Rural fire crews need to put out small fires that they can see but can't reach in time: spot fires on steep ground, roof fires, fires behind a fence. They want a firefighting multirotor drone. It flies over the fire and drops two powder canisters, one at a time, which open by themselves in the flames. The same aircraft should also carry other loads to cut-off crews.

It travels in the back of a van. Two people lift it out, unfold it and change its batteries without tools. A load must stay on if its release loses power. If one motor fails, the pilot drops the loads and must still be able to land. The crew must be able to cut off the batteries from outside, without opening a cover.

The maker is a machine shop that assembles drones. It has no composites shop, and its deburring tumbler takes no parts longer than about 300 mm.

| Target | Value |
|---|---|
| Aircraft a year | 120 |
| Payload | 50 kg, as two loads of up to 25 kg |
| Powder in each canister | at least 1.7 litres |
| Mass with batteries, without powder or other loads | at most 50 kg |
| Hover without loads | 30 minutes |
| Hover with 50 kg | at least 8 minutes |
| Full thrust | at least 1.6 times the loaded weight |
| Take-off pad | 2.5 x 2.5 m |
| Stowed in the van | 1.0 x 1.0 m, 0.8 m high |
| Touchdown, fully loaded, on firm level ground | 1 m/s |
| Weather | rain, -10 to 40 °C |

# The design

## What the loads come to

The airframe is budgeted at 45 kg with batteries and empty canisters. With 50 kg of load it weighs 95 kg, or 932 N. Full thrust must therefore pass 1.6 x 932 = 1,490 N. At touchdown, ½ x 95 x 1² = 48 J must go into the undercarriage.

## Eight rotors on a 2.5 m pad

| Layout, sized to the pad | Result |
|---|---|
| Four single rotors, up to 1.25 m | Largest disc area, but one dead motor leaves an empty corner |
| Eight rotors side by side, up to 0.73 m | Survives a dead motor; needs eight arms, hinges, latches and looms |
| Four coaxial pairs, 0.98 m | Survives a dead motor on four arms; the lower rotor works in the upper one's wash |

I take the coaxial pairs. With the rotor axes 900 mm from the centre, the aircraft spans 2 x (636 + 490 + 3) = 2,258 mm, where the 3 mm come from the pods' lean, and neighbouring discs clear each other by at least 286 mm. Each pod leans 2.5° sideways, alternately left and right, so speeding up one diagonal also turns the aircraft.

| Each rotor | Needed | Available |
|---|---|---|
| Torque, loaded hover at 2,800 rpm | 5.1 N m | 6 N m rated |
| Torque, full thrust at 3,800 rpm | 9.4 N m | 9.5 N m peak |
| Battery current, full thrust | 86 A | 150 A controller, 90 A peak board plug |

The motors are direct-drive outrunners, so there are no gears. A pod gives 435 N at full thrust, 1,740 N for all four. With the loads gone and one motor dead, each corner needs 45 x 9.81 / 4 = 110 N; half a pod gives about 217 N.

Two packs of 51.8 V and 30 Ah hold 3,108 Wh. Using 80% of that gives 31 minutes at 4.8 kW unloaded, and 10 minutes at 14.5 kW (280 A) loaded.

## Arms that fold under the deck

Folded upward, the arms would stand about 1.2 m high. Folded down, they hang beside the legs with the lamps 18 mm off the floor.

The pivot lies 28 mm below the tube's axis, so lift presses the two sleeves' faces together. Full thrust makes 435 N x 0.501 m = 218 N m there. Even if the faces bear only at the axis, the 8 mm pivot carries 7.8 kN, or 78 MPa in double shear. With the pivot on top, a latch 61 mm away would have to hold 3.6 kN in flight.

As it is, the latch on top holds only the arm's weight on the ground, about 24 N m by estimate, or 390 N. It is a lever and link that pass 1 mm over centre. A draw screw through disc springs sets it to 900 N and takes up wear. A safety pin blocks it in flight. At touchdown, though, 7.8 kN / 932 N = 8.4 times the arm's weight would pull with 3.3 kN and part the faces, so the latch must be sized again for the force that the thicker buffers proposed below let through.

The tubes are 40 x 2 mm. At the outer root clamp, 435 N x 0.717 m = 312 N m gives 144 MPa, under a third of 7075 aluminium's yield of about 500 MPa. Carbon tube is ruled out by the shop.

## Blades that fold and stay on

Each blade turns on an 8 mm shoulder screw, held below by the hub and above by a bridge plate. At 3,800 rpm it pulls an estimated 4.5 kN. A 3 mm 7075 tang moulded into the root takes this to the screw: 4,500 N over 30.8 mm² beside the first holes is 146 MPa. The nylon bears on the tang's seven holes with 43 MPa, so the root still needs a spin test, warm and wet.

## Letting go of a load

An electromagnet that needs current to hold would drop the load with the power. A hook held by its servo would load the gears all the time. I use an 8 mm pin through the canister's wire bail, carried in a bush on each side. A hanging load doesn't push it open, with or without power.

Drawn dry from under 245 N, with a combined friction of 0.67, the pin needs 165 N. On a 7 mm crank that is about 1.2 N m; the servo is rated at 1.3 N m and stalls at 4 N m. The stroke is 13.4 mm, and the drawn tip lies 0.9 mm clear of the bail's slot.

Each hook has its own servo, so the loads drop singly. A heat-triggered burster opens the canister, whose shell splits along two scores. That it survives the fall and opens in the flames has to be tested over a fire. Fins guide the tail between the sway feet.

## Legs, skids and 16 mm of air

The legs are 20 x 2.5 mm tube, splayed 20.5° and tied by cross tubes. The canisters hang 16 mm above the floor. Stopping 95 kg from 1 m/s within that height takes about 2 x 62 J / 0.016 m = 7.8 kN, or 1.95 kN a leg. At the cross tube's axis the lever is 130 mm: 254 N m over 537 mm³ is about 473 MPa. That is close to the yield of 7075, so the undercarriage has little in hand. A leg that gives way would tip the aircraft with its rotors turning, so the skids need thicker, softer buffers, built up only underneath, clear of the folding motors, and sized in a drop test at 95 kg. These keep the skid tees off the ground, and 1.95 kN on a buffer, 108 mm from the leg, would put 561 MPa into a skid with a 1.5 mm wall; the skids therefore have the legs' 2.5 mm wall, which brings that to 392 MPa. The buffers make the aircraft taller; stowed, it has 0.11 m to spare.

## Pieces, materials and processes

| Pieces | Material | Process and what it asks |
|---|---|---|
| Centre plates, hatch, carriers | 7075, 3 mm | Laser; the centre plates are too long to tumble, so their rims are broken on the mill |
| Arm, leg, skid and cross tubes | 7075 | Sawn and drilled, with the arm tubes' lead slots milled; arm and leg tubes skimmed where they enter closed bores; too long to tumble, so deburred by hand |
| Sleeves, latch lever and anchor, propeller hub | 7075 | Milled; fits bored or reamed |
| Root clamps, pod cheeks, leg sockets, controller housings | 6061 | Milled |
| Motor base and bell | 6061 | Turned for true seats, then milled |
| Motor shaft | C45 | Turned, journal ground |
| Release pin | 420 stainless | Turned, hardened, ground |
| Latch link | 304 stainless | Laser, bent |
| Blades, 1,920 a year in two hands | PA6-GF30 | Moulded over the tang, gated in the root |
| Lamp lens, 480 a year | Clear PC | Moulded |
| Skid and cross tees, saddles, canister tail | PA12 | Powder printed; angled bores need no tooling |
| Canopy | ASA, 2.5 mm | Vacuum formed, 3° draft |
| Canister shell | HDPE, 3 mm | Rotationally moulded, then scored |
| Canister bail | Bolt steel wire | Bent, threaded at both ends |
| Tray floor and end plate | 5052 | Laser; the end plate bent, the 340 mm floor deburred by hand |

Bought in: stators and magnet rings, bearings, potted IP67 controllers, servos, avionics, packs, connectors, activators and fasteners.

## Power through a folding joint

A distribution board between the plates feeds eight controllers. Each arm has one 15 mm loom inside its tube. Three turns of slack lie in the stub between two rubber clamps, one on each side of the hinge, so that it can open, and acetal liners keep the loom off the metal. Each liner's flange is trapped by the tube's end, so it stays put if cold loosens its press fit. The packs plug into sockets tied to the front legs, where the crew can pull the plugs.

## Building and servicing it

1. Fit clamps, board and camera to the lower plate, then the undercarriage.
2. Lay the stubs on their dowels; add caps and upper plate.
3. Fit sleeves and latches, and set the draw screws.
4. Build each outer arm on the bench, then pass its loom through the hinge and clamp the tube.
5. Plug in the looms through the deck's opening and close the hatch.
6. Add rack, tray, canisters, servos, packs and canopy.

The board comes out through the hatch opening. With the propeller off, a motor's mounting screws are reached through holes in its bell, so it comes off as a closed unit.

## Verdict on each target

The model that follows still has the thin buffers, latches too weak for touchdown and no load lines; it can't be released until all three are put right.

| Target | Verdict |
|---|---|
| 50 kg in two loads | Missed until the load lines are worked out and tested; thrust and hooks are sized for it |
| Powder 1.7 litres | Met: about 1.9 litres |
| Mass 50 kg | To be tested; 45 kg by estimate |
| Hover 30 and 8 minutes | To be tested; 31 and 10 calculated |
| Thrust 1.6 times weight | To be tested; 1,740 / 932 = 1.87 calculated |
| Landing after a motor failure | To be tested; the thrust is there |
| Pad 2.5 m | Met: 2.26 m |
| Stowed size | Floor area met: about 0.85 x 0.85 m; height to be checked with the thicker buffers, 0.69 m without them |
| Lifted out by two people | To be tried from the van; 22.5 kg each by estimate, 15 kg with the packs out |
| Unfolding and battery change without tools | Met: levers, pins and straps |
| Load held without power | Met for a steady pull, which lies across the pin; a shake test must show that the unpowered servo keeps the pin in, or it needs a spring |
| Batteries cut off from outside | Met: one plug a pack, on the front legs |
| Touchdown at 1 m/s | Missed until the thicker buffers are sized in the drop test, and the arm latches for their force; little margin without them |
| Rain, -10 to 40 °C | To be tested; the motors are open, with sealed bearings; packs, their plugs and servos lie in the rain and must be ordered sealed; in the cold, packs must start warm to keep the 30 minutes |

Weak spots that remain:
- At full thrust the motors and the board plugs are almost at their peak ratings. Below 49.5 V the same power draws more than the plugs' 90 A, so the controllers' current limit must be set to that, or the plugs be larger.
- A 25 kg load in a canister's space would have to be denser than steel. Most heavy loads must hang on a line and be picked up in the hover. To keep people out from under the rotors, each line needs a wire eye that is hooked on while the rotors stand still, and must reach out between the skids to a load set down clear of them, with enough slack for the aircraft to rise over the load before the line pulls: beyond 30° fore or aft the eye binds in its slot. Its length and the load's swing have to be tested, also with both loads on.
- A hard landing with canisters aboard can bend their bails. A bent bail could jam or drop its canister, so it must be replaced before the next flight.
- The blades' flutter speed, about 4,800 rpm, is an estimate and needs a whirl test.

design.py (build123d, millimetres) builds the pieces and their assembly, and ends with product, the parts list, where each made piece names the folder of its shop programs. Its other words: bodies: what moves as one, the first standing still; joins: how the copies of a body hold; joints: a tree, each at 0 in the pose drawn; stops: copies that meet at the end of a range; loops: pins that close a linkage; followers: pushed along until they touch; cables: drawn only; order: each copy with the way it comes from, and how far; show: about six seconds of the product at work; yearly: how many are made in a year; spec: the ratings, loads, sizes and flows of such a product; drives: what moves each axis; tools: tool points with their payload; balances: it walks, flies, swims or balances; tolerances: datums, sizes and fits that matter, by piece. Part 1 of 3:

FILE: design.py
"""Coaxial X8 firefighting drone: four folding arms, eight rotors, two drop canisters."""
import functools
import math
from contextlib import contextmanager

from build123d import *


# ---------------------------------------------------------------- screws
PITCH = {2: 0.4, 3: 0.5, 4: 0.7, 6: 1.0}  # metric coarse
CLEAR = {2: 2.4, 3: 3.4, 4: 4.5, 6: 6.6}  # clearance holes
LEAD_IN = 0.5
FIT = 0.05  # play of a tube in a machined clamp
TUBE_SKIM = 0.25  # turned off a drawn tube's diameter where it enters a closed bore
PRINT_FIT = 0.3  # and in a printed fitting
ROLL_PIN = 4  # ISO 8752; drawn as it sits, it is 0.4 larger when free
WASHER_M6 = (12, 6.4, 1.6)  # ISO 7089

# ---------------------------------------------------------------- skeleton
ARM_ANGLES = (-45, 45, 135, -135)  # front right, rear right, rear left, front left
CANT = 2.5  # each pod leans toward the middle plane
ARM_CANTS = (CANT, -CANT, CANT, -CANT)
ARM_Z = 620
HINGE_R = 390  # the sleeves' end faces
ROTOR_R = 900
ARM_D, ARM_WALL = 40, 2

# ---------------------------------------------------------------- centre
PLATE_T = 3
CLAMP_H, CLAMP_W, CLAMP_T, CLAMP_GAP = 24, 56, 40, 0.5
CLAMP_AT, CLAMP_PITCH, CLAMP_BOLT = (103, 163), 30, 24  # the screws stand along the arm, and off its axis
CLAMP_RS = [r + k * CLAMP_PITCH / 2 for r in CLAMP_AT for k in (-1, 1)]
LOWER_Z = ARM_Z - CLAMP_H - PLATE_T  # underside of the lower plate
UPPER_Z = ARM_Z + CLAMP_H
DECK_Z = UPPER_Z + PLATE_T
STUB_R, ROOT_DOWEL = 80, (4, 6)  # a dowel in the inner clamp locates and clocks each stub
COLLAR_W, COLLAR_T = 68, 10  # foam that shuts the canopy's notch round the stub
PLATE_INSET = 3.7  # leaves 0.8 to the canopy, as a drain
SPACER_D, SPACER_AT = 8, (50, 130)
GROMMET_X, GROMMET_HOLE, GROMMET_BORE = 122, 35, 28  # a pack plug passes
DECK_CORNERS = ((28, 187), (28, 143), (110, 152), (152, 110), (137, 50))
BOARD_AF, BOARD_T, BOARD_LIFT = 140, 3.2, 5  # distribution board
HATCH_AF, HATCH_LAP, HATCH_SCREW, HATCH_HOLE_Y = BOARD_AF + 4, 11, (22, 78), 52  # the board comes out through the upper plate
HATCH_TOP = DECK_Z + PLATE_T
BOARD_SCREWS = ((0, 58), (0, -58), (24, 0), (-24, 0))
BOARD_Z = LOWER_Z + PLATE_T + BOARD_LIFT
MOTOR_PAD_R, MOTOR_PADS = 52, ((-16.5, -5.5), (5.5, 16.5))  # plus and minus of the upper and the lower controller, across the arm
BATTERY_PAD, BATTERY_HOLE, MOTOR_HOLE = (60, 8), 6.2, 3.6
MOTOR_PLUG, PACK_PLUG = (10, 21, 9), (16, 30, 12)  # a socket on the board, and the plug on it, are each so large
AUX_PAD_Y, AUX_PAD_X = 44, 2.5
CAMERA_Y, CAMERA_Z, CAMERA_W, CAMERA_L, CAMERA_LENS = -168, 634, 19, 20, (14, 24)
CAMERA_SCREWS = (-131, -150)
ANTENNA_AT, ANTENNA_D, ANTENNA_L, ANTENNA_STUD = (40, 165), 10, 90, (6.35, 9)  # two hang under the tail; SMA bulkhead, 1/4-36

CANOPY_Z, CANOPY_TOP, CANOPY_WALL, CANOPY_DRAFT = 589, 690, 2.5, 3
CANOPY_L, CANOPY_NOSE, CANOPY_W, CANOPY_CORNER, CANOPY_BLEND = 402, 187, 328, 196, 14
ROOF_FRONT = ((0, 196, 674), (0, 0.33))  # a point on the facet, and its fall along x and y
ROOF_CORNER = ((82, 178, 681), (0.38, 0.15))
ROOF_SIDE = ((160, 0, 666), (0.4, 0))
ROOF_BLEND = 5
NOTCH_W, NOTCH_TOP, CANOPY_EYE = 62, 642, 9
POST_AT, POST_D, POST_THREAD, POST_EDGE = (38, 112), 9, 10, 0.4
POST_L = CANOPY_TOP - CANOPY_WALL - DECK_Z
PAD_T = 5
AVIONICS = {  # size and places on the deck
    "Flight controller": ((73, 48, 18), (0, 0)),
    "CAN hub": ((60, 45, 14), (0, 108)),
    "Radio": ((50, 68, 22), (-109, 0)),
    "Power module": ((44, 30, 14), (107, -20)),
    "Converter": ((44, 30, 14), (107, 20)),
    "Satellite receiver": ((50, 50, 14), (0, -161), (0, 161)),  # the heading is read from the line between the two, which no current disturbs
}

# ---------------------------------------------------------------- arm hinge: x outward from the end faces, z up from the tube's axis
SLEEVE_D, SLEEVE_BORE, SLEEVE_WEB, SLEEVE_BLEND = 46, 32, 6, 6.5
INNER_L, OUTER_L = 55, 62
KEEL_W, EAR_Z, EAR_R = 20, -29, 6
INNER_EAR, OUTER_EAR = -46, 54
SIDE_BLEND = 3.2
SLIT_W, SLIT_SAW, SLIT_Z, SLIT_L = 1.5, 50, -43, 13  # slitting saw, its height and how far it runs in
INNER_PIN, OUTER_PINS = -30, (37, 47)
PIVOT = (9, -28)
PIVOT_D, FORK_W, FORK_R, FORK_BACK, HEEL_W, BUSH_D = 8, 40, 7, 16, 6, 10
FORK_Z, HEEL_Z, FLANK_Z = PIVOT[1] - FORK_R, PIVOT[1] - PIVOT[0], PIVOT[1] + FORK_R + 0.2
SIDE_PLAY = 0.15
FOLD, TOGGLE_LIFT = 90, 0.05  # degrees; the latch's springs give so much as the lever passes centre
POWER_LEAD, SIGNAL_LEAD, PHASE_LEAD = 5, 3, 4.5
LOOM_D, POWER_WAYS, SIGNAL_WAYS = 15, (((3.6, 135), (3.6, 45)), ((3.6, 225), (3.6, 315))), ((5.7, 180), (5.7, 0))  # radius and angle in the braided sleeve: upper, lower controller
GRIP_T, GRIP_RS, SLACK_R, SLACK_TURNS = 3, (STUB_R + 10, HINGE_R + 22), 10, 3  # the loom lies wound in the stub with 53 to spare; the fold draws 40
GRIP_D, GRIP_BORE, GRIP_SLIT = ARM_D - 2 * ARM_WALL + 1, LOOM_D - 1, 3
LINER_BORE, LINER_FLANGE, LINER_EDGE = 27, (39, 1.5), 1.2
TUBE_STOP = SLEEVE_WEB + LINER_FLANGE[1]  # each tube butts on its liner's flange and holds it against the sleeve's web
ANCHOR, LEVER_PIVOT, LINK_PIVOT = (13, 33), (24, 33), (70, 28)  # the link's line passes 1 under the lever's pivot: past centre
LATCH_PIN, LATCH_R, LEVER_W, LUG_W, LEVER_TIP, LEVER_SLOT = 4, 4.5, 18, 9, 88, 13
LUG_TOP = LEVER_PIVOT[1] + LATCH_R
ANCHOR_R, ANCHOR_GAP, ANCHOR_THREAD, ANCHOR_SPARE = 5, 1, 7.4, 1.6  # the draw screw can pull the anchor so far toward its lug
DRAW_SCREW, DRAW_HOLE, DRAW_LUG, DRAW_LUG_TOP, DRAW_LUG_R = (6, 20), 6.2, 7, ANCHOR[1] + 7, 6
DISC, DISC_CONE, DISC_PAIRS = (12.5, 6.2, 0.7), 0.15, 3  # DIN 2093 A, cone 0.3 when free; the screw sets the nested pairs to 900 N, 2.3 times the arm's pull
LINK_T, LINK_BEND, LINK_BRIDGE = 2, 2, (4, 37)
LINK_L, LINK_EYE = math.dist(ANCHOR, LINK_PIVOT), 4.1
LINK_SLOPE = math.degrees(math.atan2(ANCHOR[1] - LINK_PIVOT[1], LINK_PIVOT[0] - ANCHOR[0]))
SAFETY_AT, SAFETY_HOLE, SAFETY_L = (31, 0.5), 4.3, 27  # a pin through link and lever keeps the latch from being knocked open
LINK_INSIDE = LEVER_W + 0.6
LINK_PIN_L = 26  # the pins' full diameter passes through both of the link's cheeks
LINK_RISE = 5  # the side's upper edge, where the bend begins

# ---------------------------------------------------------------- pod: x outward from the rotor axis, z along it
POD_L, POD_H, POD_W, POD_GAP = 104, 28, 27, 0.3
BAY_PITCH, BAY_W, BAY_H, BAY_FLOOR, BAY_R = 28.5, 24, 28, 22.5, 3  # the floors are round, about the tube
POD_SCREW_XS, POD_SCREW_Z = (-34, 0, 34), 24
POD_THREAD, MOTOR_THREAD, LAMP_THREAD, HOUSING_THREAD = 13, 9.5, 8.5, 10  # depths
NICHE_RIB, NICHE_FLOOR = 3, 19
MOTOR_SCREW = 16  # four M4 on a square of 32
TUBE_END = POD_L / 2 - 1
LEAD_X, LEAD_SLOT = -135, (34, 18)
ESC_POLES, LEAD_TWIST = (-4, 4), (-300, 8)  # plus and minus across each controller; the lower one lies upside down, so its pair takes half a turn in the tube
CARRIER_T, CARRIER_BORE = 3, 26
MOTOR_Z = POD_H + CARRIER_T
HOUSING_X, HOUSING_L, HOUSING_W, HOUSING_H, HOUSING_R = -120, 108, 52, 19, 6
HOUSING_ROOM, HOUSING_ROOM_R, HOUSING_CHAMFER = (88, 46, 14.5), 6.5, 4
RIB_H, RIB_PITCH, RIB_GAP, RIB_GAPS = 3, 6, 4, 7
HOUSING_SCREW = (49, 21.5)
PHASE_NOTCH, PHASE_PLUG, PHASE_Z, PHASE_PITCH = (26, HOUSING_ROOM[2]), (9, 25, 12), MOTOR_Z + 5.5, 8  # the notch is as deep as the room, and drains the lower housing
ESC_SIZE = (86, 44, 14)  # board, capacitors and lead ends are potted as one block, as rain passes through the housing, which is its guard and heat sink
ESC_Z = MOTOR_Z + HOUSING_ROOM[2] - ESC_SIZE[2]
SADDLE_L, SADDLE_EAR = 10, 2.5
LAMP_D, LAMP_L, LAMP_SKIRT, LAMP_WALL, LAMP_FLUTES, LAMP_SCREW, LAMP_SEAT, LAMP_BOSS = 57, 21, 10, 3.2, 16, 16, 5, 9.6
LAMP_BOARD_D, LAMP_BOARD_T, LAMP_PAD = 53, 1.6, 2

# ---------------------------------------------------------------- motor, in the pod's coordinates
BASE_D, BASE_FLOOR, BASE_RIM, BASE_RIM_BORE = 104, MOTOR_Z + 3, MOTOR_Z + 9, 94
BASE_VENTS, BASE_VENT_W, BASE_VENT_R, BASE_GATE_W = 30, 5, 47, 26
BASE_SHOULDER_D, BASE_TOP, BASE_LIP, BASE_LIP_D, SCREW_WELL = 65, 70, 3, 27, 7.5
STATOR_D, STATOR_BORE, STATOR_Z, STATOR_H, STATOR_SLOTS, COIL_END = 96, 58, 48, 20, 36, 4
MAGNETS, MAGNET_BORE, YOKE_BORE = 42, 97, 101.4
BEARING = (15, 32, 9)  # 6002-2RS, clearance C3
BEARING_ZS = (MOTOR_Z, BASE_TOP - BASE_LIP - BEARING[2])
SPACER_ROOM = 0.25  # one bearing is pressed to the lip and the other flush with the base's underside, before they meet the spacer
BEARING_SPACER = (BEARING[1] - 0.1, BASE_LIP_D + 1, BEARING_ZS[1] - BEARING_ZS[0] - BEARING[2] - SPACER_ROOM)
JOURNAL_D, BEARING_SEAT = BEARING[0] - 0.02, BEARING[1] - 0.02  # f6, a sliding fit; N6, as the warm aluminium base grows away from the rings
BELL_D, BELL_BORE, BELL_Z, BELL_TOP, BELL_ROOF, BELL_EDGE = 108, 105, 41, 82, 3, 1.5
BELL_STEP = STATOR_Z + STATOR_H + 1
BELL_VENTS, BELL_VENT_Z, BELL_VENT_H, BELL_VENT_SAW, BELL_VENT_R = 8, 75, 2, 40, 68
SHAFT_END, SHAFT_SHOULDER, FLANGE_D, FLANGE_T, PILOT_D, PILOT_L = 28.8, 19, 35, 5, 12, 8
GROOVE_D, GROOVE_W = 14.3, 1.1  # DIN 471, 15 x 1
BELL_SCREW, BELL_SINK, BELL_ACCESS = 13, 1.7, 8  # two M3 hold the bell on the shaft; the motor's own screws pass through its roof
HUB_L, HUB_W, HUB_H, HUB_SCREW, HUB_WELL, HUB_SEAT, HUB_LEAD_IN, BLADE_PIVOT = 92, 30, 15, 9, 7.5, 3, 0.3, 32  # the blade screws' shoulders stand in bored seats
PIVOT_POSITION = 0.03  # the zone of those seats and of the bridge's eyes: no more than a shoulder's play, so any bridge fits any hub
ROOT_T, ROOT_D, BLADE_BUSH_D, BLADE_BUSH_GRIP, BLADE_BUSH_EDGE = 10.2, 30, 11, 0.04, 0.3
TANG_T, TANG_EYE, TANG_KEY_D, TANG_PILOT = 3, 24, 5, (15, 3)  # a moulded-in plate takes the blade's pull, 4.5 kN at 3800 rpm, to the bush
TANG_TONGUE = ((0, 9.5), (30, 9.5), (55, 7), (55, -9), (42, -12), (30, -12), (18, -9.5), (0, -9.5))
TANG_KEYS = ((24, 4), (24, -5), (33, 4), (33, -5), (42, 3), (42, -6), (50, -1))  # the nylon flows through these, and bears on them with 43 MPa at most
GATE_X, GATE = -14.5, 5  # a flat behind the eye takes a gate wide enough to pack the blade
BLADE_WASHER, BLADE_SHOULDER, BRIDGE_T, BRIDGE_W, BRIDGE_WINDOW = 1, 20, 4, 36, 26
WAVE_H = BLADE_SHOULDER - HUB_SEAT - ROOT_T - 2 * BLADE_WASHER - BRIDGE_T  # the wave washer as fitted: 1.6 free, 0.5 solid
BLADE_Z = BELL_TOP + HUB_H + BLADE_WASHER + ROOT_T / 2
BLADE_ROWS = (  # radius, leading edge, trailing edge, thickness, pitch angle; 980 across the rotor; thick enough not to flutter under 4800 rpm
    (36, 13, -13, 9.6, 0), (50, 13, -13.5, 9.6, 0), (66, 13, -17, 8.8, 0), (88, 16, -26, 6.4, 4), (116, 20, -39, 6, 15),
    (144, 23, -52, 6, 19), (166, 24, -56, 6, 18), (192, 23.5, -51, 6, 16), (240, 22.5, -40, 6, 13), (300, 21, -30, 5.8, 11),
    (360, 19, -22, 4.9, 9), (420, 17, -16, 3.7, 8), (462, 15, -13, 2.9, 7), (480, 12, -11, 2.5, 7), (490, 2, -9, 1.8, 7))
BLADE_CAMBER, BLADE_EDGE, BLADE_DRAFT = 0.035, 0.9, 2
BLADE_SWING = (-141, 150)  # each way until it meets the other blade's root
ROTOR_POSE = (  # each arm, upper then lower: where the two blades point, from the arm's direction
    ((-92, 86), (-93, 92)), ((-84, 81), (-81, 82)), ((71, -105), (77, -108)), ((96, -92), (97, -93)))

# ---------------------------------------------------------------- undercarriage
SKID_X, SKID_Z, SKID_L = 333, 18, 520
LEG_D, LEG_WALL, SKID_WALL, LEG_Y, SPLAY = 20, 2.5, 2.5, 95, 20.5
LEG_FOOT, LEG_L = 13, 590  # from the skid's axis
CROSS_D, CROSS_WALL, CROSS_Z, CROSS_L = 16, 3, 366, 376
TEE_D, TEE_BOSSES, TEE_L, TEE_BRANCH, TEE_BOLT = 27, 28.6, 42, 47, 33
CROSS_TEE_D, CROSS_TEE_BOLTS, BOSS_D = 23, (24, 37), 10
SOCKET_FLANGE, SOCKET_L, SOCKET_SQUARE, SOCKET_BOLT, SOCKET_BLEND = 5, 41, 17, 27, 4.2
SOCKET_D, SOCKET_FLATS, SOCKET_THREAD = TEE_D - 0.2, 24, 7.5
SOCKET_OUTLINE = ((-24, 35), (-10, 35), (31, 20))
BUFFER_D, BUFFER_L, BUFFER_END = 2 * SKID_Z, 120, 6
SIN, COS = math.sin(math.radians(SPLAY)), math.cos(math.radians(SPLAY))
LEG_TOP = (LOWER_Z - SKID_Z) / COS  # along the leg, from the skid's axis
LEG_CROSS = (CROSS_Z - SKID_Z) / COS
SOCKET_X = SKID_X - LEG_TOP * SIN
CROSS_X = SKID_X - LEG_CROSS * SIN
SOCKET_DEPTH = LEG_FOOT + LEG_L - LEG_TOP + SOCKET_L

# ---------------------------------------------------------------- tray and rack
RACK_Z, RACK_T, RACK_W, RACK_WAIST, RACK_L, RACK_BEAM = CROSS_Z + CROSS_D / 2, 4, 290, 216, 224, 84
RACK_CLAMP_X, RACK_CLAMP, RACK_CLAMP_SCREW, RACK_CLAMP_THREAD = 98, (14, 31, 11), 11.5, 11  # long, wide, deep under the axis; the cross tubes stay undrilled there
RACK_SCREWS = [(i * RACK_CLAMP_X, k * LEG_Y + n * RACK_CLAMP_SCREW) for i in (1, -1) for k in (1, -1) for n in (1, -1)]
FLOOR_Z, TRAY_T, FLOOR_W, FLOOR_FRONT, FLOOR_REAR = RACK_Z + RACK_T, 2, 226, -190, 150
END_Y, END_W, END_H, END_TAB_W, END_TAB_H, END_FOOT, END_BEND = -160, 186, 107, 97, 145, 28, 2
END_SLOT_W, END_SLOT_PITCH, END_SLOTS, END_SLOT_ROWS = 20, 30.5, 5, ((9, 35), (52, 95))
END_SCREWS = (-END_SLOT_PITCH * 2, 0, END_SLOT_PITCH * 2)
END_SCREW_Y = END_Y - 18
PACK = (112, 300, 104)  # two packs behind the end plate
PACK_Z = FLOOR_Z + TRAY_T + PAD_T
STRAP_W, STRAP_T, STRAP_Y, BELT_Z = 25, 1.5, 125, 428
PLUG_AT, PLUG_SIZE, PLUG_EYE, TIE_PITCH = 460, (20, 18, 46), (8, 9), 36  # along the front legs

# ---------------------------------------------------------------- release: from the pin's axis in the bail's plane
STATION_X, PIN_Z, PIN_D, PIN_TIP, PIN_L, PIN_NOSE, PIN_EDGE = 67.5, 336, 8, 8.5, 35, 1, 0.4
BLOCK_W, BLOCK_UNDER, BLOCK_BUSH, BAIL_SLOT, BAIL_FLARE = 14, 7, 12, (8, 12), 1.5  # in its slot the bail swings 30 degrees fore and aft without binding
BLOCK_TOP, BLOCK_END, BLOCK_SCREWS = RACK_Z - PIN_Z, BAIL_SLOT[0] / 2 + BLOCK_BUSH, (-10, 10)
DOWEL_D, DOWEL_Y, ROD_L, ROD_W, ROD_T, PIN_FORK = 3, -22, 24, 8, 3, (3.2, 10.5)  # the rod pulls on the pin's axis
CRANK_Z, CRANK_ARM, CRANK_START, CRANK_SWING, CRANK_PIN = 10, 7, 30, 135, (4, 6)  # drawing the pin dry from under 25 kg takes 165 N, and 1.3 N m at most
CRANK_ENDS = [(CRANK_ARM * math.cos(a), CRANK_Z - CRANK_ARM * math.sin(a)) for a in map(math.radians, (CRANK_START, CRANK_START + CRANK_SWING))]
REACH = [y + math.sqrt(ROD_L**2 - z**2) for y, z in CRANK_ENDS]  # from the servo's axis to the dowel, shut and open
SERVO_Y, STROKE = DOWEL_Y - REACH[0], REACH[0] - REACH[1]
CRANK_X, CRANK_T, CRANK_W = -11, 7, 11
SERVO_CASE, SERVO_EARS, SERVO_HOLES, SERVO_AXIS = (40.4, 20), (54.5, 2.5), (49.5, 10), 10.1  # standard servo
SERVO_UP, SERVO_DOWN, SERVO_COLLAR, SPLINE_D, SPLINE_TOP, SPLINE_GRIP = 10, 26.7, 1.6, 5.9, 15.4, 3.5
SPLINE_TEETH, SPLINE_ROOT, SPLINE_PLAY = 25, 5.3, 0.04
SERVO_X = CRANK_X + SPLINE_GRIP - SPLINE_TOP
SERVO_MID = SERVO_CASE[0] / 2 - SERVO_AXIS
FRAME_T, FRAME_L, FRAME_UNDER, FRAME_TOP, FRAME_SCREW, RACK_THREAD = 7, 60, 9, BLOCK_TOP - CRANK_Z, 18, 9.5
FRAME_SCREWS = [(SERVO_X - FRAME_T / 2, SERVO_Y + SERVO_MID + k * FRAME_SCREW) for k in (1, -1)]
SWAY_D, SWAY_Y, SWAY_Z, SWAY_FOOT_D, SWAY_SCREW, SWAY_THREAD = 10, 25, 243, 26, 6, 12  # a canister's tail passes between two feet
SWAY_XS = (-2 * STATION_X, 0, 2 * STATION_X)

# ---------------------------------------------------------------- canister: z from its tip
CAN_Z, CAN_D, CAN_WALL, CAN_SHOULDER, CAN_CONE, NECK_D, CAN_H, CAN_MOUTH = 16, 114, 3, 212, (26, 261), 40, 284, 25  # CAN_Z is what the gear gives in a hard landing
CAN_BEADS, BEAD_R, BEAD_H = (50, 187, 200), 3, 1
SCORE_Z, SCORE_L, SCORE_W, SCORE_DEPTH = 119, 118, 2, 1.8  # the shell splits along two scores at 5 bar
BURSTER_D, BURSTER_Z, BUNG_H, PROBE_D, PROBE_H = 18, 50, 4, 3, 22
TAIL_D, TAIL_WALL, TAIL_Z, TAIL_H, TAIL_BEVEL, TAIL_ROOF, TAIL_PIN_Z = 105, 2, 262, 32, (1.1, 5), 3, 275
FIN_T, FIN_TIP, FIN_ANGLES = 2.5, 216, (20, 117, 160)  # each with its opposite; those at the sides run down past the sway feet and guide the ring clear of them
BAIL_D, BAIL_HALF, BAIL_BAR, BAIL_LUG_Z, BAIL_LUG_T = 4, 38, -2, 286, 4
BAIL_LEG = CAN_Z + BAIL_LUG_Z - 6.5 - PIN_Z
COLLAR_D, TAIL_PIN_L, NECK_GROOVE = 52, 32, (TAIL_PIN_Z - 0.7, 2.8)  # two pins hold the shell by a groove, so that nothing pierces it
COLLAR_Z = 265  # the collar ends over the shell's cone with a land of 1.9
DROP = 100  # a released canister's fall until it is clear of the sway posts
BAIL_R, BAIL_THREAD = (PIN_D + BAIL_D) / 2, 17

X, Y, Z = Vector(1, 0, 0), Vector(0, 1, 0), Vector(0, 0, 1)
UP = (Align.CENTER, Align.CENTER, Align.MIN)
BOTH = (1, -1)


# ================================================================ features
def toward(at, way, x=None):
    """A place at a point, with z along a direction."""
    return Location(Plane(at, x_dir=x, z_dir=way))


def corners(x, y):
    return [(i * x, k * y) for i in BOTH for k in BOTH]


def turned(x, y, angle):
    c, s = math.cos(math.radians(angle)), math.sin(math.radians(angle))
    return x * c - y * s, x * s + y * c


def hole(at, way, d, depth):
    with Locations(toward(at, way)):
        Cylinder(d / 2, depth, align=UP, mode=Mode.SUBTRACT)


def tapped(at, way, d, depth):
    """A blind thread, with its tap drill three pitches deeper."""
    hole(at, way, d, depth)
    hole(at, way, d - PITCH[d], depth + 3 * PITCH[d])


def lead_in(at, way, d, size=LEAD_IN):
    with Locations(toward(at, way)):
        Cone(d / 2 + size, d / 2, size, align=UP, mode=Mode.SUBTRACT)


def near(vertices, points):
    return [min(vertices, key=lambda v: math.dist((v.X, v.Y), p)) for p in points]


def revolved(profile):
    """A turned piece from its (radius, z) outline."""
    with BuildPart() as piece:
        with BuildSketch(Plane.XZ):
            Polygon(*profile, align=None)
        revolve(axis=Axis.Z)
    return piece.part


def ring(outside, bore, length, z=0):
    return revolved([(bore / 2, z), (outside / 2, z), (outside / 2, z + length), (bore / 2, z + length)])


def pillar(d, length, size=4, depth=POST_THREAD):
    """A round post with a thread in each end."""
    with BuildPart() as post:
        Cylinder(d / 2, length, align=UP)
        chamfer(post.edges().filter_by(GeomType.CIRCLE), POST_EDGE)
        tapped((0, 0, 0), Z, size, depth)
        tapped((0, 0, length), -Z, size, depth)
    return post.part


# ================================================================ centre
def canopy_plan(inset):
    with BuildSketch() as plan:
        SlotOverall(CANOPY_L - 2 * inset, 2 * (CANOPY_NOSE - inset), rotation=90)
        Rectangle(CANOPY_W, 300 - 2 * inset)
        Rectangle(2 * (CANOPY_CORNER - inset), 2 * (CANOPY_CORNER - inset), rotation=45, mode=Mode.INTERSECT)
        Rectangle(CANOPY_W - 2 * inset, CANOPY_L, mode=Mode.INTERSECT)
        fillet(plan.vertices(), CANOPY_BLEND - inset)
    return plan.sketch


@functools.cache
def canopy_body(wall):
    """The canopy as a solid, so far inside its skin."""
    rise = CANOPY_TOP - CANOPY_Z
    lean = rise * math.tan(math.radians(CANOPY_DRAFT))
    with BuildPart() as body:
        loft([Pos(0, 0, CANOPY_Z) * canopy_plan(wall), Pos(0, 0, CANOPY_TOP) * canopy_plan(wall + lean)], ruled=True)
        split(bisect_by=Plane.XY.offset(CANOPY_TOP - wall), keep=Keep.BOTTOM)
        facets = {((i * p[0], k * p[1], p[2]), (i * fall[0], k * fall[1], 1)) for p, fall in (ROOF_FRONT, ROOF_CORNER, ROOF_SIDE) for i, k in corners(1, 1)}
        for at, normal in sorted(facets):
            split(bisect_by=Plane(at, z_dir=normal).offset(-wall), keep=Keep.BOTTOM)
        roof = [e for f in body.faces() if f.normal_at().Z > 0.8 for e in f.edges()]
        walls = [e for f in body.faces() if abs(f.normal_at().Z) < 0.2 for e in f.edges()]
        fillet([e for e in roof if any(e.is_same(w) for w in walls)], ROOF_BLEND - wall)
    return body.part


def make_canopy():
    with BuildPart() as canopy:
        add(canopy_body(0))
        add(canopy_body(CANOPY_WALL), mode=Mode.SUBTRACT)
        with Locations((0, 0, CANOPY_Z)), PolarLocations(CANOPY_CORNER, 4, start_angle=45):
            Box(40, NOTCH_W, NOTCH_TOP - CANOPY_Z, align=UP, mode=Mode.SUBTRACT)
        hole((0, -CANOPY_L / 2, CAMERA_Z), Y, CANOPY_EYE, 12)
        for x, y in corners(*POST_AT):
            hole((x, y, CANOPY_TOP), -Z, CLEAR[4], 5)
    return canopy.part


def clamp_bolts():
    return [turned(r, k * CLAMP_BOLT, a) for a in ARM_ANGLES for r in CLAMP_RS for k in BOTH]


def socket_holes():
    """From the leg's axis: two screws of the root clamps, and their mirror images for the other corner."""
    shared = [turned(r, -CLAMP_BOLT, 45) for r in CLAMP_RS[1::2]]
    return [(x - SOCKET_X, k * (y - LEG_Y)) for k in BOTH for x, y in shared]


def socket_bolts(which):
    return [(i * (SOCKET_X + x), k * (LEG_Y + y)) for i, k in corners(1, 1) for x, y in socket_holes()[which]]


def lower_bolts():
    """The clamps' screws from below, but for those at the leg sockets."""
    return [p for p in clamp_bolts() if math.dist((abs(p[0]), abs(p[1])), (SOCKET_X, LEG_Y)) > 36]


def make_lower_plate():
    with BuildPart() as plate:
        with BuildSketch():
            add(canopy_plan(PLATE_INSET))
            with Locations(*lower_bolts(), *socket_bolts(slice(4)), *corners(*SPACER_AT)):
                Circle(CLEAR[4] / 2, mode=Mode.SUBTRACT)
            with Locations(*BOARD_SCREWS, *[(0, y) for y in CAMERA_SCREWS]):
                Circle(CLEAR[3] / 2, mode=Mode.SUBTRACT)
            with Locations((GROMMET_X, 0), (-GROMMET_X, 0)):
                Circle(GROMMET_HOLE / 2, mode=Mode.SUBTRACT)
            with Locations(*[(s * ANTENNA_AT[0], ANTENNA_AT[1]) for s in BOTH]):
                Circle(CLEAR[6] / 2, mode=Mode.SUBTRACT)
        extrude(amount=PLATE_T)
    return plate.part


def hatch_outline(lap=0):
    with BuildSketch() as outline:
        RegularPolygon(HATCH_AF / 2 + lap, 8, major_radius=False, rotation=22.5)
        fillet(outline.vertices(), 6)
    return outline.sketch


def make_upper_plate():
    quarter = list(DECK_CORNERS)
    half = quarter + [(x, -y) for x, y in quarter[::-1]]
    with BuildPart() as plate:
        with BuildSketch() as flat:
            Polygon(*([(-x, y) for x, y in half] + half[::-1]), align=None)
            fillet(flat.vertices(), 6)
            with Locations(*clamp_bolts(), *corners(*SPACER_AT), *corners(*POST_AT)):
                Circle(CLEAR[4] / 2, mode=Mode.SUBTRACT)
            with Locations(*corners(*HATCH_SCREW)):
                Circle(1.5, mode=Mode.SUBTRACT)
            add(hatch_outline(), mode=Mode.SUBTRACT)
        extrude(amount=PLATE_T)
    return plate.part


def make_hatch():
    """Shuts the distribution board in, and carries the flight controller."""
    with BuildPart() as hatch:
        with BuildSketch():
            add(hatch_outline(HATCH_LAP))
            with Locations(*corners(*HATCH_SCREW)):
                Circle(CLEAR[3] / 2, mode=Mode.SUBTRACT)
            with GridLocations(0, 2 * HATCH_HOLE_Y, 1, 2):
                Circle(GROMMET_HOLE / 2, mode=Mode.SUBTRACT)
        extrude(amount=PLATE_T)
    return hatch.part


def clamp_half(side, screw_hole):
    with BuildPart() as clamp:
        with BuildSketch(Plane.YZ):
            with Locations((0, side * (CLAMP_H + CLAMP_GAP) / 2)):
                Rectangle(CLAMP_W, CLAMP_H - CLAMP_GAP)
            Circle(ARM_D / 2, mode=Mode.SUBTRACT)
        extrude(amount=CLAMP_T / 2, both=True)
        for x, y in corners(CLAMP_PITCH / 2, CLAMP_BOLT):
            hole((x, y, 0), Z * side, screw_hole, CLAMP_H)
    return clamp.part


def socket_threads():
    """Where a leg socket's third screw meets the outer clamp, for a left and a right corner."""
    x, y = socket_holes()[2]
    r, across = turned(SOCKET_X + x, LEG_Y + y, -45)
    return [(r - CLAMP_AT[1], k * across, -CLAMP_H) for k in BOTH]


def make_root_clamp():
    with BuildPart() as clamp:
        add(clamp_half(-1, 4))
        for at in socket_threads():
            tapped(at, Z, 4, SOCKET_THREAD)
        hole((0, 0, 0), -Z, ROOT_DOWEL[0], CLAMP_H)
    return clamp.part


def make_root_cap():
    return clamp_half(1, CLEAR[4])


def make_plate_spacer():
    return pillar(SPACER_D, 2 * CLAMP_H)


def make_canopy_post():
    return pillar(POST_D, POST_L)


def make_distribution_board():
    with BuildPart() as board:
        with BuildSketch():
            RegularPolygon(BOARD_AF / 2, 8, major_radius=False, rotation=22.5)
            with Locations(*BOARD_SCREWS):
                Circle(1.6, mode=Mode.SUBTRACT)
            with Locations(*corners(*BATTERY_PAD)):
                Circle(BATTERY_HOLE / 2, mode=Mode.SUBTRACT)
            with Locations(*[turned(MOTOR_PAD_R, across, angle) for angle in ARM_ANGLES for pads in MOTOR_PADS for across in pads]):
                Circle(MOTOR_HOLE / 2, mode=Mode.SUBTRACT)
        extrude(amount=BOARD_T)
    return board.part


def make_camera_bracket():
    seat = CAMERA_Z - CAMERA_W / 2 - LOWER_Z - PLATE_T
    with BuildPart() as bracket:
        with BuildSketch(Plane.YZ):
            front, rear = CAMERA_Y - 8, CAMERA_SCREWS[0] + 6
            Polygon((front, 0), (rear, 0), (rear, 10), (CAMERA_Y + 14, 10), (CAMERA_Y + 8, seat + 15), (front, seat + 15), align=None)
        extrude(amount=CAMERA_W / 2 + 2.7, both=True)
        with Locations((0, CAMERA_Y, seat)):
            Box(CAMERA_W + 0.4, 40, 30, align=UP, mode=Mode.SUBTRACT)
        hole((-20, CAMERA_Y, seat + CAMERA_W / 2), X, CLEAR[2], 40)
        for y in CAMERA_SCREWS:
            hole((0, y, 0), Z, 2.3, 8.5)
    return bracket.part


def foam_pad(w, length):
    with BuildPart() as pad:
        with BuildSketch():
            RectangleRounded(w, length, 4)
        extrude(amount=PAD_T)
    return pad.part


def make_damping_pad():
    return foam_pad(*AVIONICS["Flight controller"][0][:2])


def make_arm_collar():
    """Stuck on the outer root clamp, and 1 tight on the stub; the canopy squeezes its rim."""
    with BuildPart() as collar:
        with BuildSketch():
            Rectangle(COLLAR_W, 2 * CLAMP_H)
            Circle(ARM_D / 2 - 0.5, mode=Mode.SUBTRACT)
        extrude(amount=COLLAR_T)
    return collar.part


def make_camera_seal():
    return ring(CAMERA_LENS[0] + 4, CANOPY_EYE, PAD_T)


# ================================================================ arms
STUB_L = HINGE_R - TUBE_STOP - STUB_R
ARM_START = HINGE_R + TUBE_STOP
ARM_L = ROTOR_R + TUBE_END - ARM_START


def tube(d, wall, length, holes=(), hole_d=CLEAR[4], spigot=None):
    """Along z, with cross holes given by their place and their angle from y; a spigot is turned true, from the end to its shoulder."""
    with BuildPart() as piece:
        with BuildSketch():
            Circle(d / 2)
            Circle(d / 2 - wall, mode=Mode.SUBTRACT)
        extrude(amount=length)
        if spigot:
            add(ring(d + 1, d - TUBE_SKIM, abs(spigot[1] - spigot[0]), min(spigot)), mode=Mode.SUBTRACT)
        for z, angle in holes:
            way = Vector(*turned(0, 1, angle))
            hole(way * d + Z * z, -way, hole_d, 2 * d)
    return piece.part


STUB_HOLES = [(HINGE_R + INNER_PIN - STUB_R, 0)]
ARM_HOLES = [(ROTOR_R - ARM_START, 0), *[(HINGE_R + x - ARM_START, k * CANT) for x, k in zip(OUTER_PINS, (-1, 1))]]
STUB_SPIGOT, ARM_SPIGOT = (STUB_L, STUB_L - INNER_L + TUBE_STOP - 1), (0, OUTER_L - TUBE_STOP + 1)
STUB_KEY, STUB_KEY_D = (-ARM_D / 2, 0, CLAMP_AT[0] - STUB_R), ROOT_DOWEL[0] + 0.1
SLEEVE_SEAT = ARM_D - TUBE_SKIM + FIT


def make_stub():
    with BuildPart() as stub:
        add(tube(ARM_D, ARM_WALL, STUB_L, STUB_HOLES, ROLL_PIN, STUB_SPIGOT))
        hole(STUB_KEY, X, STUB_KEY_D, 2 * ARM_WALL)
    return stub.part


def lead_slot():
    with BuildSketch(Plane.YZ) as slot:
        with Locations((0, ROTOR_R + LEAD_X - ARM_START)):
            SlotOverall(*LEAD_SLOT, rotation=90)
    return slot.sketch


def make_arm_tube():
    """Pinned to the pod; of its two pin holes at the hinge one cants the pod to the left, one to the right."""
    with BuildPart() as arm:
        add(tube(ARM_D, ARM_WALL, ARM_L, ARM_HOLES, ROLL_PIN, ARM_SPIGOT))
        extrude(lead_slot(), amount=ARM_D, both=True, mode=Mode.SUBTRACT)
    return arm.part


def make_cable_clamp():
    """A rubber disc, 1 tight in the tube, that holds the loom in the middle on each side of the hinge; slit, to go over it from the side."""
    with BuildPart() as clamp:
        with BuildSketch():
            Circle(GRIP_D / 2)
            Circle(GRIP_BORE / 2, mode=Mode.SUBTRACT)
            Rectangle(GRIP_D, GRIP_SLIT, align=(Align.MIN, Align.CENTER), mode=Mode.SUBTRACT)
        extrude(amount=GRIP_T)
    return clamp.part


def liner_outside():
    """From the hinge's face to the back of the flange, which lies between the sleeve's web and the tube's end."""
    r, flange = SLEEVE_BORE / 2 + 0.04, LINER_FLANGE[0] / 2
    return [(r - 0.3, 0.3), (r, 0.6), (r, SLEEVE_WEB), (flange, SLEEVE_WEB), (flange, TUBE_STOP)]


def liner_bore():
    r, front, back = LINER_BORE / 2, liner_outside()[0][1], liner_outside()[-1][1]
    return [(r + LINER_EDGE, front), (r, front + 2 * LINER_EDGE), (r, back - 2 * LINER_EDGE), (r + LINER_EDGE, back)]


def make_hinge_liner():
    """Keeps the loom off the sleeve's metal."""
    return revolved(liner_outside() + liner_bore()[::-1])


def sleeve_section(*ribs):
    """The round sleeve with ribs (width, height), blended into it."""
    r = SLEEVE_D / 2
    with BuildSketch(Plane.YZ) as section:
        Circle(r)
        for w, z in ribs:
            with Locations((0, z / 2)):
                Rectangle(w, abs(z))
        roots = [(k * w / 2, math.copysign(math.sqrt(r * r - w * w / 4), z)) for w, z in ribs for k in BOTH]
        fillet(near(section.vertices(), roots), SLEEVE_BLEND)
    return section.sketch


def side_cut(outline, blends):
    """What a cutter takes from the side: an outline, with (corner, radius) rounded."""
    with BuildSketch(Plane.XZ) as cut:
        Polygon(*outline, align=None)
        for k, radius in blends:
            fillet(near(cut.vertices(), [outline[k]]), radius)
    return cut.sketch


def clamp_end(end, way, ear, pins):
    """The tube's seat from that end, its slit, the clamp screw's hole and the pin holes."""
    length = abs(end)
    hole((end, 0, 0), X * way, SLEEVE_SEAT, length - SLEEVE_WEB)
    hole((end, 0, 0), X * way, SLEEVE_BORE, length)
    lead_in((end, 0, 0), X * way, SLEEVE_SEAT)
    lead_in((0, 0, 0), X * -way, SLEEVE_BORE)
    with BuildSketch(Plane.XZ) as slit:
        with Locations((end + way * (SLIT_L - 20), SLIT_Z)):
            SlotCenterToCenter(40, SLIT_SAW)
    extrude(slit.sketch, amount=SLIT_W / 2, both=True, mode=Mode.SUBTRACT)
    hole((ear, 0, EAR_Z), -Y, CLEAR[4], KEEL_W)
    hole((ear, 0, EAR_Z), Y, 4, KEEL_W)
    for x in pins:
        hole((x, -SLEEVE_D, 0), Y, ROLL_PIN, 2 * SLEEVE_D)


def inner_underside():
    """Leaves the clamp screw's ear on the keel."""
    r, a, b = SLEEVE_D / 2, INNER_EAR - EAR_R, INNER_EAR + EAR_R
    under = [(-70, -r), (a, -r), (a, FORK_Z), (b, FORK_Z), (b, -r), (-FORK_BACK, -r), (-FORK_BACK, -50), (-70, -50)]
    return side_cut(under, [(1, SIDE_BLEND), (2, EAR_R - 0.1), (3, EAR_R - 0.1), (4, SIDE_BLEND), (5, SIDE_BLEND)])


def inner_face():
    """The section at the stop face, with the fork's root and the draw screw's lug."""
    with BuildSketch() as section:
        add(Plane.YZ.to_local_coords(sleeve_section((FORK_W, FORK_Z), (LEVER_W, DRAW_LUG_TOP))))
        fillet(near(section.vertices(), [(k * LEVER_W / 2, DRAW_LUG_TOP) for k in BOTH]), DRAW_LUG_R)
    return Plane.YZ * section.sketch


def make_inner_sleeve():
    r = SLEEVE_D / 2
    with BuildPart() as sleeve:
        extrude(sleeve_section((KEEL_W, FORK_Z)), amount=-INNER_L)
        extrude(sleeve_section((FORK_W, FORK_Z)), amount=-FORK_BACK)
        extrude(inner_face(), amount=DRAW_LUG, dir=-X)
        extrude(inner_underside(), amount=r, both=True, mode=Mode.SUBTRACT)
        with BuildSketch(Plane.XZ.offset(KEEL_W / 2 + SIDE_PLAY), Plane.XZ.offset(-FORK_W / 2)):  # the fork
            with Locations(PIVOT):
                Circle(FORK_R)
                Rectangle(PIVOT[0], 2 * FORK_R, align=(Align.MAX, Align.CENTER))
        extrude(amount=(FORK_W - KEEL_W) / 2 - SIDE_PLAY)
        hole((PIVOT[0], -r, PIVOT[1]), Y, PIVOT_D, 2 * r)
        hole((0, 0, ANCHOR[1]), -X, DRAW_HOLE, DRAW_LUG)
        clamp_end(-INNER_L, 1, INNER_EAR, [INNER_PIN])
    return sleeve.part


def outer_underside():
    """Leaves the knuckle, whose heel stops the folded arm, and the clamp screw's ear."""
    r, a, b, nose = SLEEVE_D / 2, OUTER_EAR - EAR_R, OUTER_EAR + EAR_R, PIVOT[0] - FORK_R
    under = [(-10, -r), (nose, -r), (nose, PIVOT[1] - 4), (PIVOT[0], HEEL_Z), (PIVOT[0] + HEEL_W, HEEL_Z), (PIVOT[0] + 19, -r), (a, -r),
             (a, EAR_Z - EAR_R), (b, EAR_Z - EAR_R), (b, -r), (75, -r), (75, -50), (-10, -50)]
    return side_cut(under, [(1, SIDE_BLEND), (2, 5), (5, SIDE_BLEND), (6, SIDE_BLEND), (7, EAR_R - 0.1), (8, EAR_R - 0.1), (9, SIDE_BLEND)])


def outer_topside():
    """Leaves the lever's lug."""
    r, a, b = SLEEVE_D / 2, LEVER_PIVOT[0] - LATCH_R, LEVER_PIVOT[0] + LATCH_R
    over = [(-10, r), (a, r), (a, LUG_TOP), (b, LUG_TOP), (b, r), (75, r), (75, 50), (-10, 50)]
    return side_cut(over, [(1, SIDE_BLEND), (2, LATCH_R - 0.1), (3, LATCH_R - 0.1), (4, SIDE_BLEND)])


def make_outer_sleeve():
    r = SLEEVE_D / 2
    with BuildPart() as sleeve:
        extrude(sleeve_section((KEEL_W, HEEL_Z), (LUG_W, LUG_TOP)), amount=OUTER_L)
        with Locations(*[(OUTER_L / 2, k * (KEEL_W / 2 + 10), FLANK_Z - 15) for k in BOTH]):
            Box(OUTER_L, 20, 30, mode=Mode.SUBTRACT)  # room for the fork
        with Locations(*[(OUTER_L / 2, k * (LUG_W / 2 + 10), r + 15) for k in BOTH]):
            Box(OUTER_L, 20, 30, mode=Mode.SUBTRACT)  # and for the lever
        for cut in (outer_underside(), outer_topside()):
            extrude(cut, amount=r, both=True, mode=Mode.SUBTRACT)
        hole((PIVOT[0], -r, PIVOT[1]), Y, BUSH_D, 2 * r)
        hole((LEVER_PIVOT[0], -r, LEVER_PIVOT[1]), Y, LATCH_PIN, 2 * r)
        clamp_end(OUTER_L, -1, OUTER_EAR, OUTER_PINS)
    return sleeve.part


def lever_slot():
    with BuildSketch(Plane.XY.offset(SLEEVE_D / 2)) as slot:
        with Locations((LEVER_PIVOT[0], 0)):
            RectangleRounded(2 * LEVER_SLOT, LUG_W + 2 * SIDE_PLAY, SIDE_BLEND)
    return slot.sketch


def lever_throw():
    """How far the lever has swung when the arm hangs folded; worked out in the outer sleeve's coordinates."""
    anchor = Vector(*PIVOT) + Vector(*turned(ANCHOR[0] - PIVOT[0], ANCHOR[1] - PIVOT[1], FOLD))
    span, lever = anchor - Vector(*LEVER_PIVOT), Vector(*LINK_PIVOT) - Vector(*LEVER_PIVOT)
    corner = math.acos((span.length**2 + lever.length**2 - LINK_L**2) / (2 * span.length * lever.length))
    return math.floor(10 * (math.degrees(math.atan2(span.Y, span.X) - corner - math.atan2(lever.Y, lever.X)) % 360)) / 10


def lever_eyes():
    """Place and size: pivot, safety pin, and the seat of the link's pin."""
    x, z = turned(*SAFETY_AT, -LINK_SLOPE)
    return [(LEVER_PIVOT, LATCH_PIN + FIT), ((ANCHOR[0] + x, ANCHOR[1] + z), LATCH_PIN + FIT), (LINK_PIVOT, LATCH_PIN)]


def make_latch_lever():
    """Shut, its belly lies on the outer sleeve."""
    (px, pz), (qx, qz), r = LEVER_PIVOT, LINK_PIVOT, SLEEVE_D / 2
    outline = [(px - LATCH_R, pz - LATCH_R), (px + 15, pz - LATCH_R), (px + 29, r), (qx + 5, r), (qx + 9, qz), (LEVER_TIP, qz + 1), (LEVER_TIP, qz + 5),
               (qx, qz + 5), (px + 4, pz + LATCH_R), (px - LATCH_R, pz + LATCH_R)]
    with BuildPart() as lever:
        extrude(side_cut(outline, [(0, LATCH_R - 0.1), (9, LATCH_R - 0.1), (1, 6), (2, 4), (3, 3), (4, 4), (5, 1.5), (6, 1.5)]), amount=LEVER_W / 2, both=True)
        extrude(lever_slot(), amount=20, mode=Mode.SUBTRACT)
        for (x, z), d in lever_eyes():
            hole((x, -LEVER_W, z), Y, d, 2 * LEVER_W)
    return lever.part


def make_latch_anchor():
    """Carries the link's pin; the draw screw pulls it toward the inner sleeve."""
    with BuildPart() as anchor:
        with BuildSketch(Plane.XZ):
            with Locations(ANCHOR):
                Circle(ANCHOR_R)
                Rectangle(ANCHOR[0] - ANCHOR_GAP, 2 * ANCHOR_R, align=(Align.MAX, Align.CENTER))
                Circle(LATCH_PIN / 2, mode=Mode.SUBTRACT)
        extrude(amount=LEVER_W / 2, both=True)
        hole((ANCHOR_GAP, 0, ANCHOR[1]), X, DRAW_SCREW[0], ANCHOR_THREAD)
        hole((ANCHOR_GAP, 0, ANCHOR[1]), X, DRAW_SCREW[0] - PITCH[6], ANCHOR_THREAD + ANCHOR_SPARE)
    return anchor.part


def link_side():
    with BuildSketch() as side:
        with Locations((LINK_L / 2, 0)):
            SlotCenterToCenter(LINK_L, 2 * LATCH_R)
        with Locations((sum(LINK_BRIDGE) / 2, 0)):
            Rectangle(LINK_BRIDGE[1] - LINK_BRIDGE[0], LINK_RISE, align=(Align.CENTER, Align.MIN))
    return side.sketch


def make_latch_link():
    """A channel from the anchor pin along x to the lever's pin."""
    with BuildPart() as link:
        for offset in (LINK_INSIDE / 2, -LINK_INSIDE / 2 - LINK_T):
            extrude(Plane.XZ.offset(offset) * link_side(), amount=LINK_T)
        with BuildSketch(Plane.YZ.offset(LINK_BRIDGE[0])):
            with Locations((0, LINK_RISE - 10)):
                RectangleRounded(LINK_INSIDE + 2 * LINK_T, 20 + 2 * (LINK_BEND + LINK_T), LINK_BEND + LINK_T)
                RectangleRounded(LINK_INSIDE, 20 + 2 * LINK_BEND, LINK_BEND, mode=Mode.SUBTRACT)
            with Locations((0, LINK_RISE)):
                Rectangle(40, 20, align=(Align.CENTER, Align.MIN), mode=Mode.INTERSECT)
        extrude(amount=LINK_BRIDGE[1] - LINK_BRIDGE[0])
        for x in (0, LINK_L):
            hole((x, -LEVER_W, 0), Y, LINK_EYE, 2 * LEVER_W)
        hole((SAFETY_AT[0], -LEVER_W, SAFETY_AT[1]), Y, SAFETY_HOLE, 2 * LEVER_W)
    return link.part


# ================================================================ pods
def pod_bay():
    """What a ball cutter takes from one bay."""
    with BuildPart() as bay:
        Box(BAY_W, POD_W + 2 * BAY_R, BAY_H, align=(Align.CENTER, Align.MIN, Align.CENTER))
        hole((-BAY_W, 0, 0), X, 2 * BAY_FLOOR, 2 * BAY_W)
        fillet(bay.edges().filter_by(lambda edge: edge.bounding_box().min.Y < POD_W), BAY_R)
    return bay.part

def pod_niches():
    """A row over and under the bays, behind a rib; the clamp screws' heads lie in them."""
    with BuildSketch(Plane.XZ.offset(-POD_W)) as niches:
        with GridLocations(BAY_PITCH, BAY_H + 2 * NICHE_RIB + 16, 3, 2):
            RectangleRounded(BAY_W, 16, SIDE_BLEND)
    return niches.sketch


def make_pod_cheek():
    """One half of the clamp; the other is the same, turned over about the tube."""
    bay = pod_bay()
    with BuildPart() as cheek:
        with Locations((0, POD_GAP, 0)):
            Box(POD_L, POD_W - POD_GAP, 2 * POD_H, align=(Align.CENTER, Align.MIN, Align.CENTER))
        hole((-POD_L, 0, 0), X, ARM_D, 2 * POD_L)
        with GridLocations(BAY_PITCH, 0, 3, 1):
            add(bay, mode=Mode.SUBTRACT)
        extrude(pod_niches(), amount=POD_W - NICHE_FLOOR, mode=Mode.SUBTRACT)
        hole((0, 0, 0), Y, ROLL_PIN, POD_W)
        for x in POD_SCREW_XS:
            hole((x, 0, POD_SCREW_Z), Y, CLEAR[4], POD_W)
            hole((x, 0, -POD_SCREW_Z), Y, 4 - PITCH[4], POD_W)
            hole((x, POD_GAP, -POD_SCREW_Z), Y, 4, POD_THREAD)
        for x, z in corners(MOTOR_SCREW, POD_H):
            tapped((x, MOTOR_SCREW, z), Z * -math.copysign(1, z), 4, MOTOR_THREAD)
        for k in BOTH:
            tapped((POD_L / 2, LAMP_SCREW, k * LAMP_SCREW), -X, 3, LAMP_THREAD)
    return cheek.part


def make_carrier_plate():
    tail = HOUSING_X - HOUSING_L / 2
    with BuildPart() as plate:
        with BuildSketch():
            with Locations(((tail + POD_L / 2) / 2, 0)):
                RectangleRounded(POD_L / 2 - tail, HOUSING_W, HOUSING_R)
            Circle(CARRIER_BORE / 2, mode=Mode.SUBTRACT)
            with Locations(*corners(MOTOR_SCREW, MOTOR_SCREW)):
                Circle(CLEAR[4] / 2, mode=Mode.SUBTRACT)
            with Locations((LEAD_X, 0)):
                RectangleRounded(LEAD_SLOT[0] + 6, LEAD_SLOT[1] + 6, 8, mode=Mode.SUBTRACT)
            with Locations((HOUSING_X, 0)), Locations(*corners(*HOUSING_SCREW)):
                Circle(CLEAR[3] / 2, mode=Mode.SUBTRACT)
        extrude(amount=CARRIER_T)
    return plate.part


def make_controller_housing():
    with BuildPart() as housing:
        with BuildSketch():
            RectangleRounded(HOUSING_L, HOUSING_W, HOUSING_R)
        extrude(amount=HOUSING_H)
        chamfer(housing.edges().group_by(Axis.Z)[-1], HOUSING_CHAMFER)
        with Locations((0, 0, HOUSING_H - RIB_H)), GridLocations(0, RIB_PITCH, 1, RIB_GAPS):
            Box(HOUSING_L, RIB_GAP, RIB_H, align=UP, mode=Mode.SUBTRACT)
        with BuildSketch():
            RectangleRounded(*HOUSING_ROOM[:2], HOUSING_ROOM_R)
        extrude(amount=HOUSING_ROOM[2], mode=Mode.SUBTRACT)
        with Locations((HOUSING_L / 2, 0, 0)):
            Box(30, *PHASE_NOTCH, align=UP, mode=Mode.SUBTRACT)
        for x, y in corners(*HOUSING_SCREW):
            tapped((x, y, 0), Z, 3, HOUSING_THREAD)
    return housing.part


def make_controller_saddle():
    """Props the carrier's tail on the tube; z from the tube's axis."""
    with BuildPart() as saddle:
        with BuildSketch(Plane.YZ):
            with Locations((0, POD_H)):
                Rectangle(HOUSING_W - 2, SADDLE_EAR, align=(Align.CENTER, Align.MAX))
                Rectangle(ARM_D - 4, POD_H - 11, align=(Align.CENTER, Align.MAX))
            Circle(ARM_D / 2 + 0.1, mode=Mode.SUBTRACT)
        extrude(amount=SADDLE_L / 2, both=True)
        for k in BOTH:
            hole((0, k * HOUSING_SCREW[1], POD_H), -Z, CLEAR[3], SADDLE_EAR)
    return saddle.part


def lamp_dome(wall):
    r = LAMP_D / 2 - wall
    knees = [(r - 1, LAMP_SKIRT - wall / 4), (r - 7 + wall / 2, LAMP_L - 3 - wall)]
    with BuildPart() as dome:
        with BuildSketch(Plane.XZ) as half:
            Polygon((0, 0), (r, 0), *knees, (0, LAMP_L - wall), align=None)
            fillet(near(half.vertices(), knees), 9 - wall)
        revolve(axis=Axis.Z)
    return dome.part


def lamp_room():
    """The hollow of the lens, with the board's seat and without the screws' bosses."""
    with BuildPart() as room:
        add(lamp_dome(LAMP_WALL))
        with Locations(*corners(LAMP_SCREW, LAMP_SCREW)):
            Cone(LAMP_BOSS / 2, LAMP_BOSS / 2 + 0.6, LAMP_L, align=UP, mode=Mode.SUBTRACT)
        Cylinder(LAMP_BOARD_D / 2 + 0.2, LAMP_BOARD_T, align=UP)
    return room.part


def make_lamp_lens():
    with BuildPart() as lens:
        add(lamp_dome(0))
        add(lamp_room(), mode=Mode.SUBTRACT)
        with Locations((0, 0, LAMP_SEAT - 1)), PolarLocations(LAMP_D / 2 + 1.7, LAMP_FLUTES, start_angle=180 / LAMP_FLUTES):
            Cone(3.2, 4, LAMP_L, align=UP, mode=Mode.SUBTRACT)
        for x, y in corners(LAMP_SCREW, LAMP_SCREW):
            hole((x, y, 0), Z, CLEAR[3], LAMP_L)
            with Locations((x, y, LAMP_SEAT)):
                Cone(3.05, 3.5, LAMP_L, align=UP, mode=Mode.SUBTRACT)
    return lens.part


def make_lamp_board():
    with BuildPart() as board:
        with BuildSketch():
            Circle(LAMP_BOARD_D / 2)
            with Locations(*corners(LAMP_SCREW, LAMP_SCREW)):
                Circle(1.6, mode=Mode.SUBTRACT)
        extrude(amount=LAMP_BOARD_T)
    return board.part


# ================================================================ motors and propellers
def base_wells():
    return [turned(MOTOR_SCREW, MOTOR_SCREW, 45 * k) for k in range(8)]


def base_hub():
    """Outside, from the top down to the stator's shoulder and its foot."""
    hub, shoulder = STATOR_BORE / 2 - 0.02, BASE_SHOULDER_D / 2
    return [(hub - LEAD_IN, BASE_TOP), (hub, BASE_TOP - LEAD_IN), (hub, STATOR_Z), (shoulder, STATOR_Z), (shoulder, BASE_RIM)]


def base_bore():
    """Inside, from the underside up: the bearings' seat and the lip that stops them."""
    seat, lip = BEARING_SEAT / 2, BASE_LIP_D / 2
    return [(seat + LEAD_IN, MOTOR_Z), (seat, MOTOR_Z + LEAD_IN), (seat, BASE_TOP - BASE_LIP), (lip, BASE_TOP - BASE_LIP), (lip, BASE_TOP)]


def make_motor_base():
    rim = [(BASE_SHOULDER_D / 2, BASE_FLOOR), (BASE_RIM_BORE / 2, BASE_FLOOR), (BASE_RIM_BORE / 2, BASE_RIM), (BASE_D / 2, BASE_RIM), (BASE_D / 2, MOTOR_Z)]
    with BuildPart() as base:
        add(revolved(base_hub() + rim + base_bore()))
        with BuildSketch(Plane.XY.offset(MOTOR_Z)):
            with PolarLocations(BASE_VENT_R + 5, BASE_VENTS):
                SlotCenterToCenter(10, BASE_VENT_W)
        extrude(amount=BASE_RIM - MOTOR_Z, mode=Mode.SUBTRACT)
        with Locations((-BASE_D / 2, 0, BASE_FLOOR)):
            Box(20, BASE_GATE_W, BASE_RIM - BASE_FLOOR, align=UP, mode=Mode.SUBTRACT)  # way in for the phase leads
        for x, y in base_wells():
            hole((x, y, BASE_RIM), Z, SCREW_WELL, BASE_TOP)
        for x, y in corners(MOTOR_SCREW, MOTOR_SCREW):
            hole((x, y, MOTOR_Z), Z, CLEAR[4], BASE_TOP)
    return base.part


def make_bearing_spacer():
    return ring(*BEARING_SPACER)


def shaft_journal(stock=0):
    """From the lower end up to the flange's top, with so much left for grinding."""
    r, top = JOURNAL_D / 2, BELL_TOP - BELL_ROOF
    return [(r - 0.3, SHAFT_END), (r + stock, SHAFT_END + 0.3 + stock), (r + stock, BASE_TOP - BASE_LIP), (SHAFT_SHOULDER / 2, BASE_TOP - BASE_LIP),
            (SHAFT_SHOULDER / 2, top - FLANGE_T), (FLANGE_D / 2, top - FLANGE_T), (FLANGE_D / 2, top)]


def shaft_pilot():
    """From the upper end down to the flange: it centres bell and hub."""
    r, foot = PILOT_D / 2 - 0.015, BELL_TOP - BELL_ROOF
    return [(r - LEAD_IN, foot + PILOT_L), (r, foot + PILOT_L - LEAD_IN), (r, foot)]


def make_motor_shaft():
    with BuildPart() as shaft:
        add(revolved([(0, SHAFT_END), *shaft_journal(), *shaft_pilot()[::-1], (0, shaft_pilot()[0][1])]))
        add(ring(2 * BEARING[0], GROOVE_D, GROOVE_W, MOTOR_Z - GROOVE_W), mode=Mode.SUBTRACT)
        for x, y in corners(HUB_SCREW, HUB_SCREW):
            hole((x, y, BELL_TOP - BELL_ROOF), -Z, 4, FLANGE_T)
        for k in BOTH:
            hole((0, k * BELL_SCREW, BELL_TOP - BELL_ROOF), -Z, 3, FLANGE_T)
    return shaft.part


def bell_inside():
    """From the mouth up: the magnet ring's seat, its shoulder, the roof."""
    bore = BELL_BORE / 2
    return [(bore + 0.3, BELL_Z), (bore, BELL_Z + 0.3), (bore, BELL_STEP), (bore - 1, BELL_STEP), (bore - 1, BELL_TOP - BELL_ROOF)]
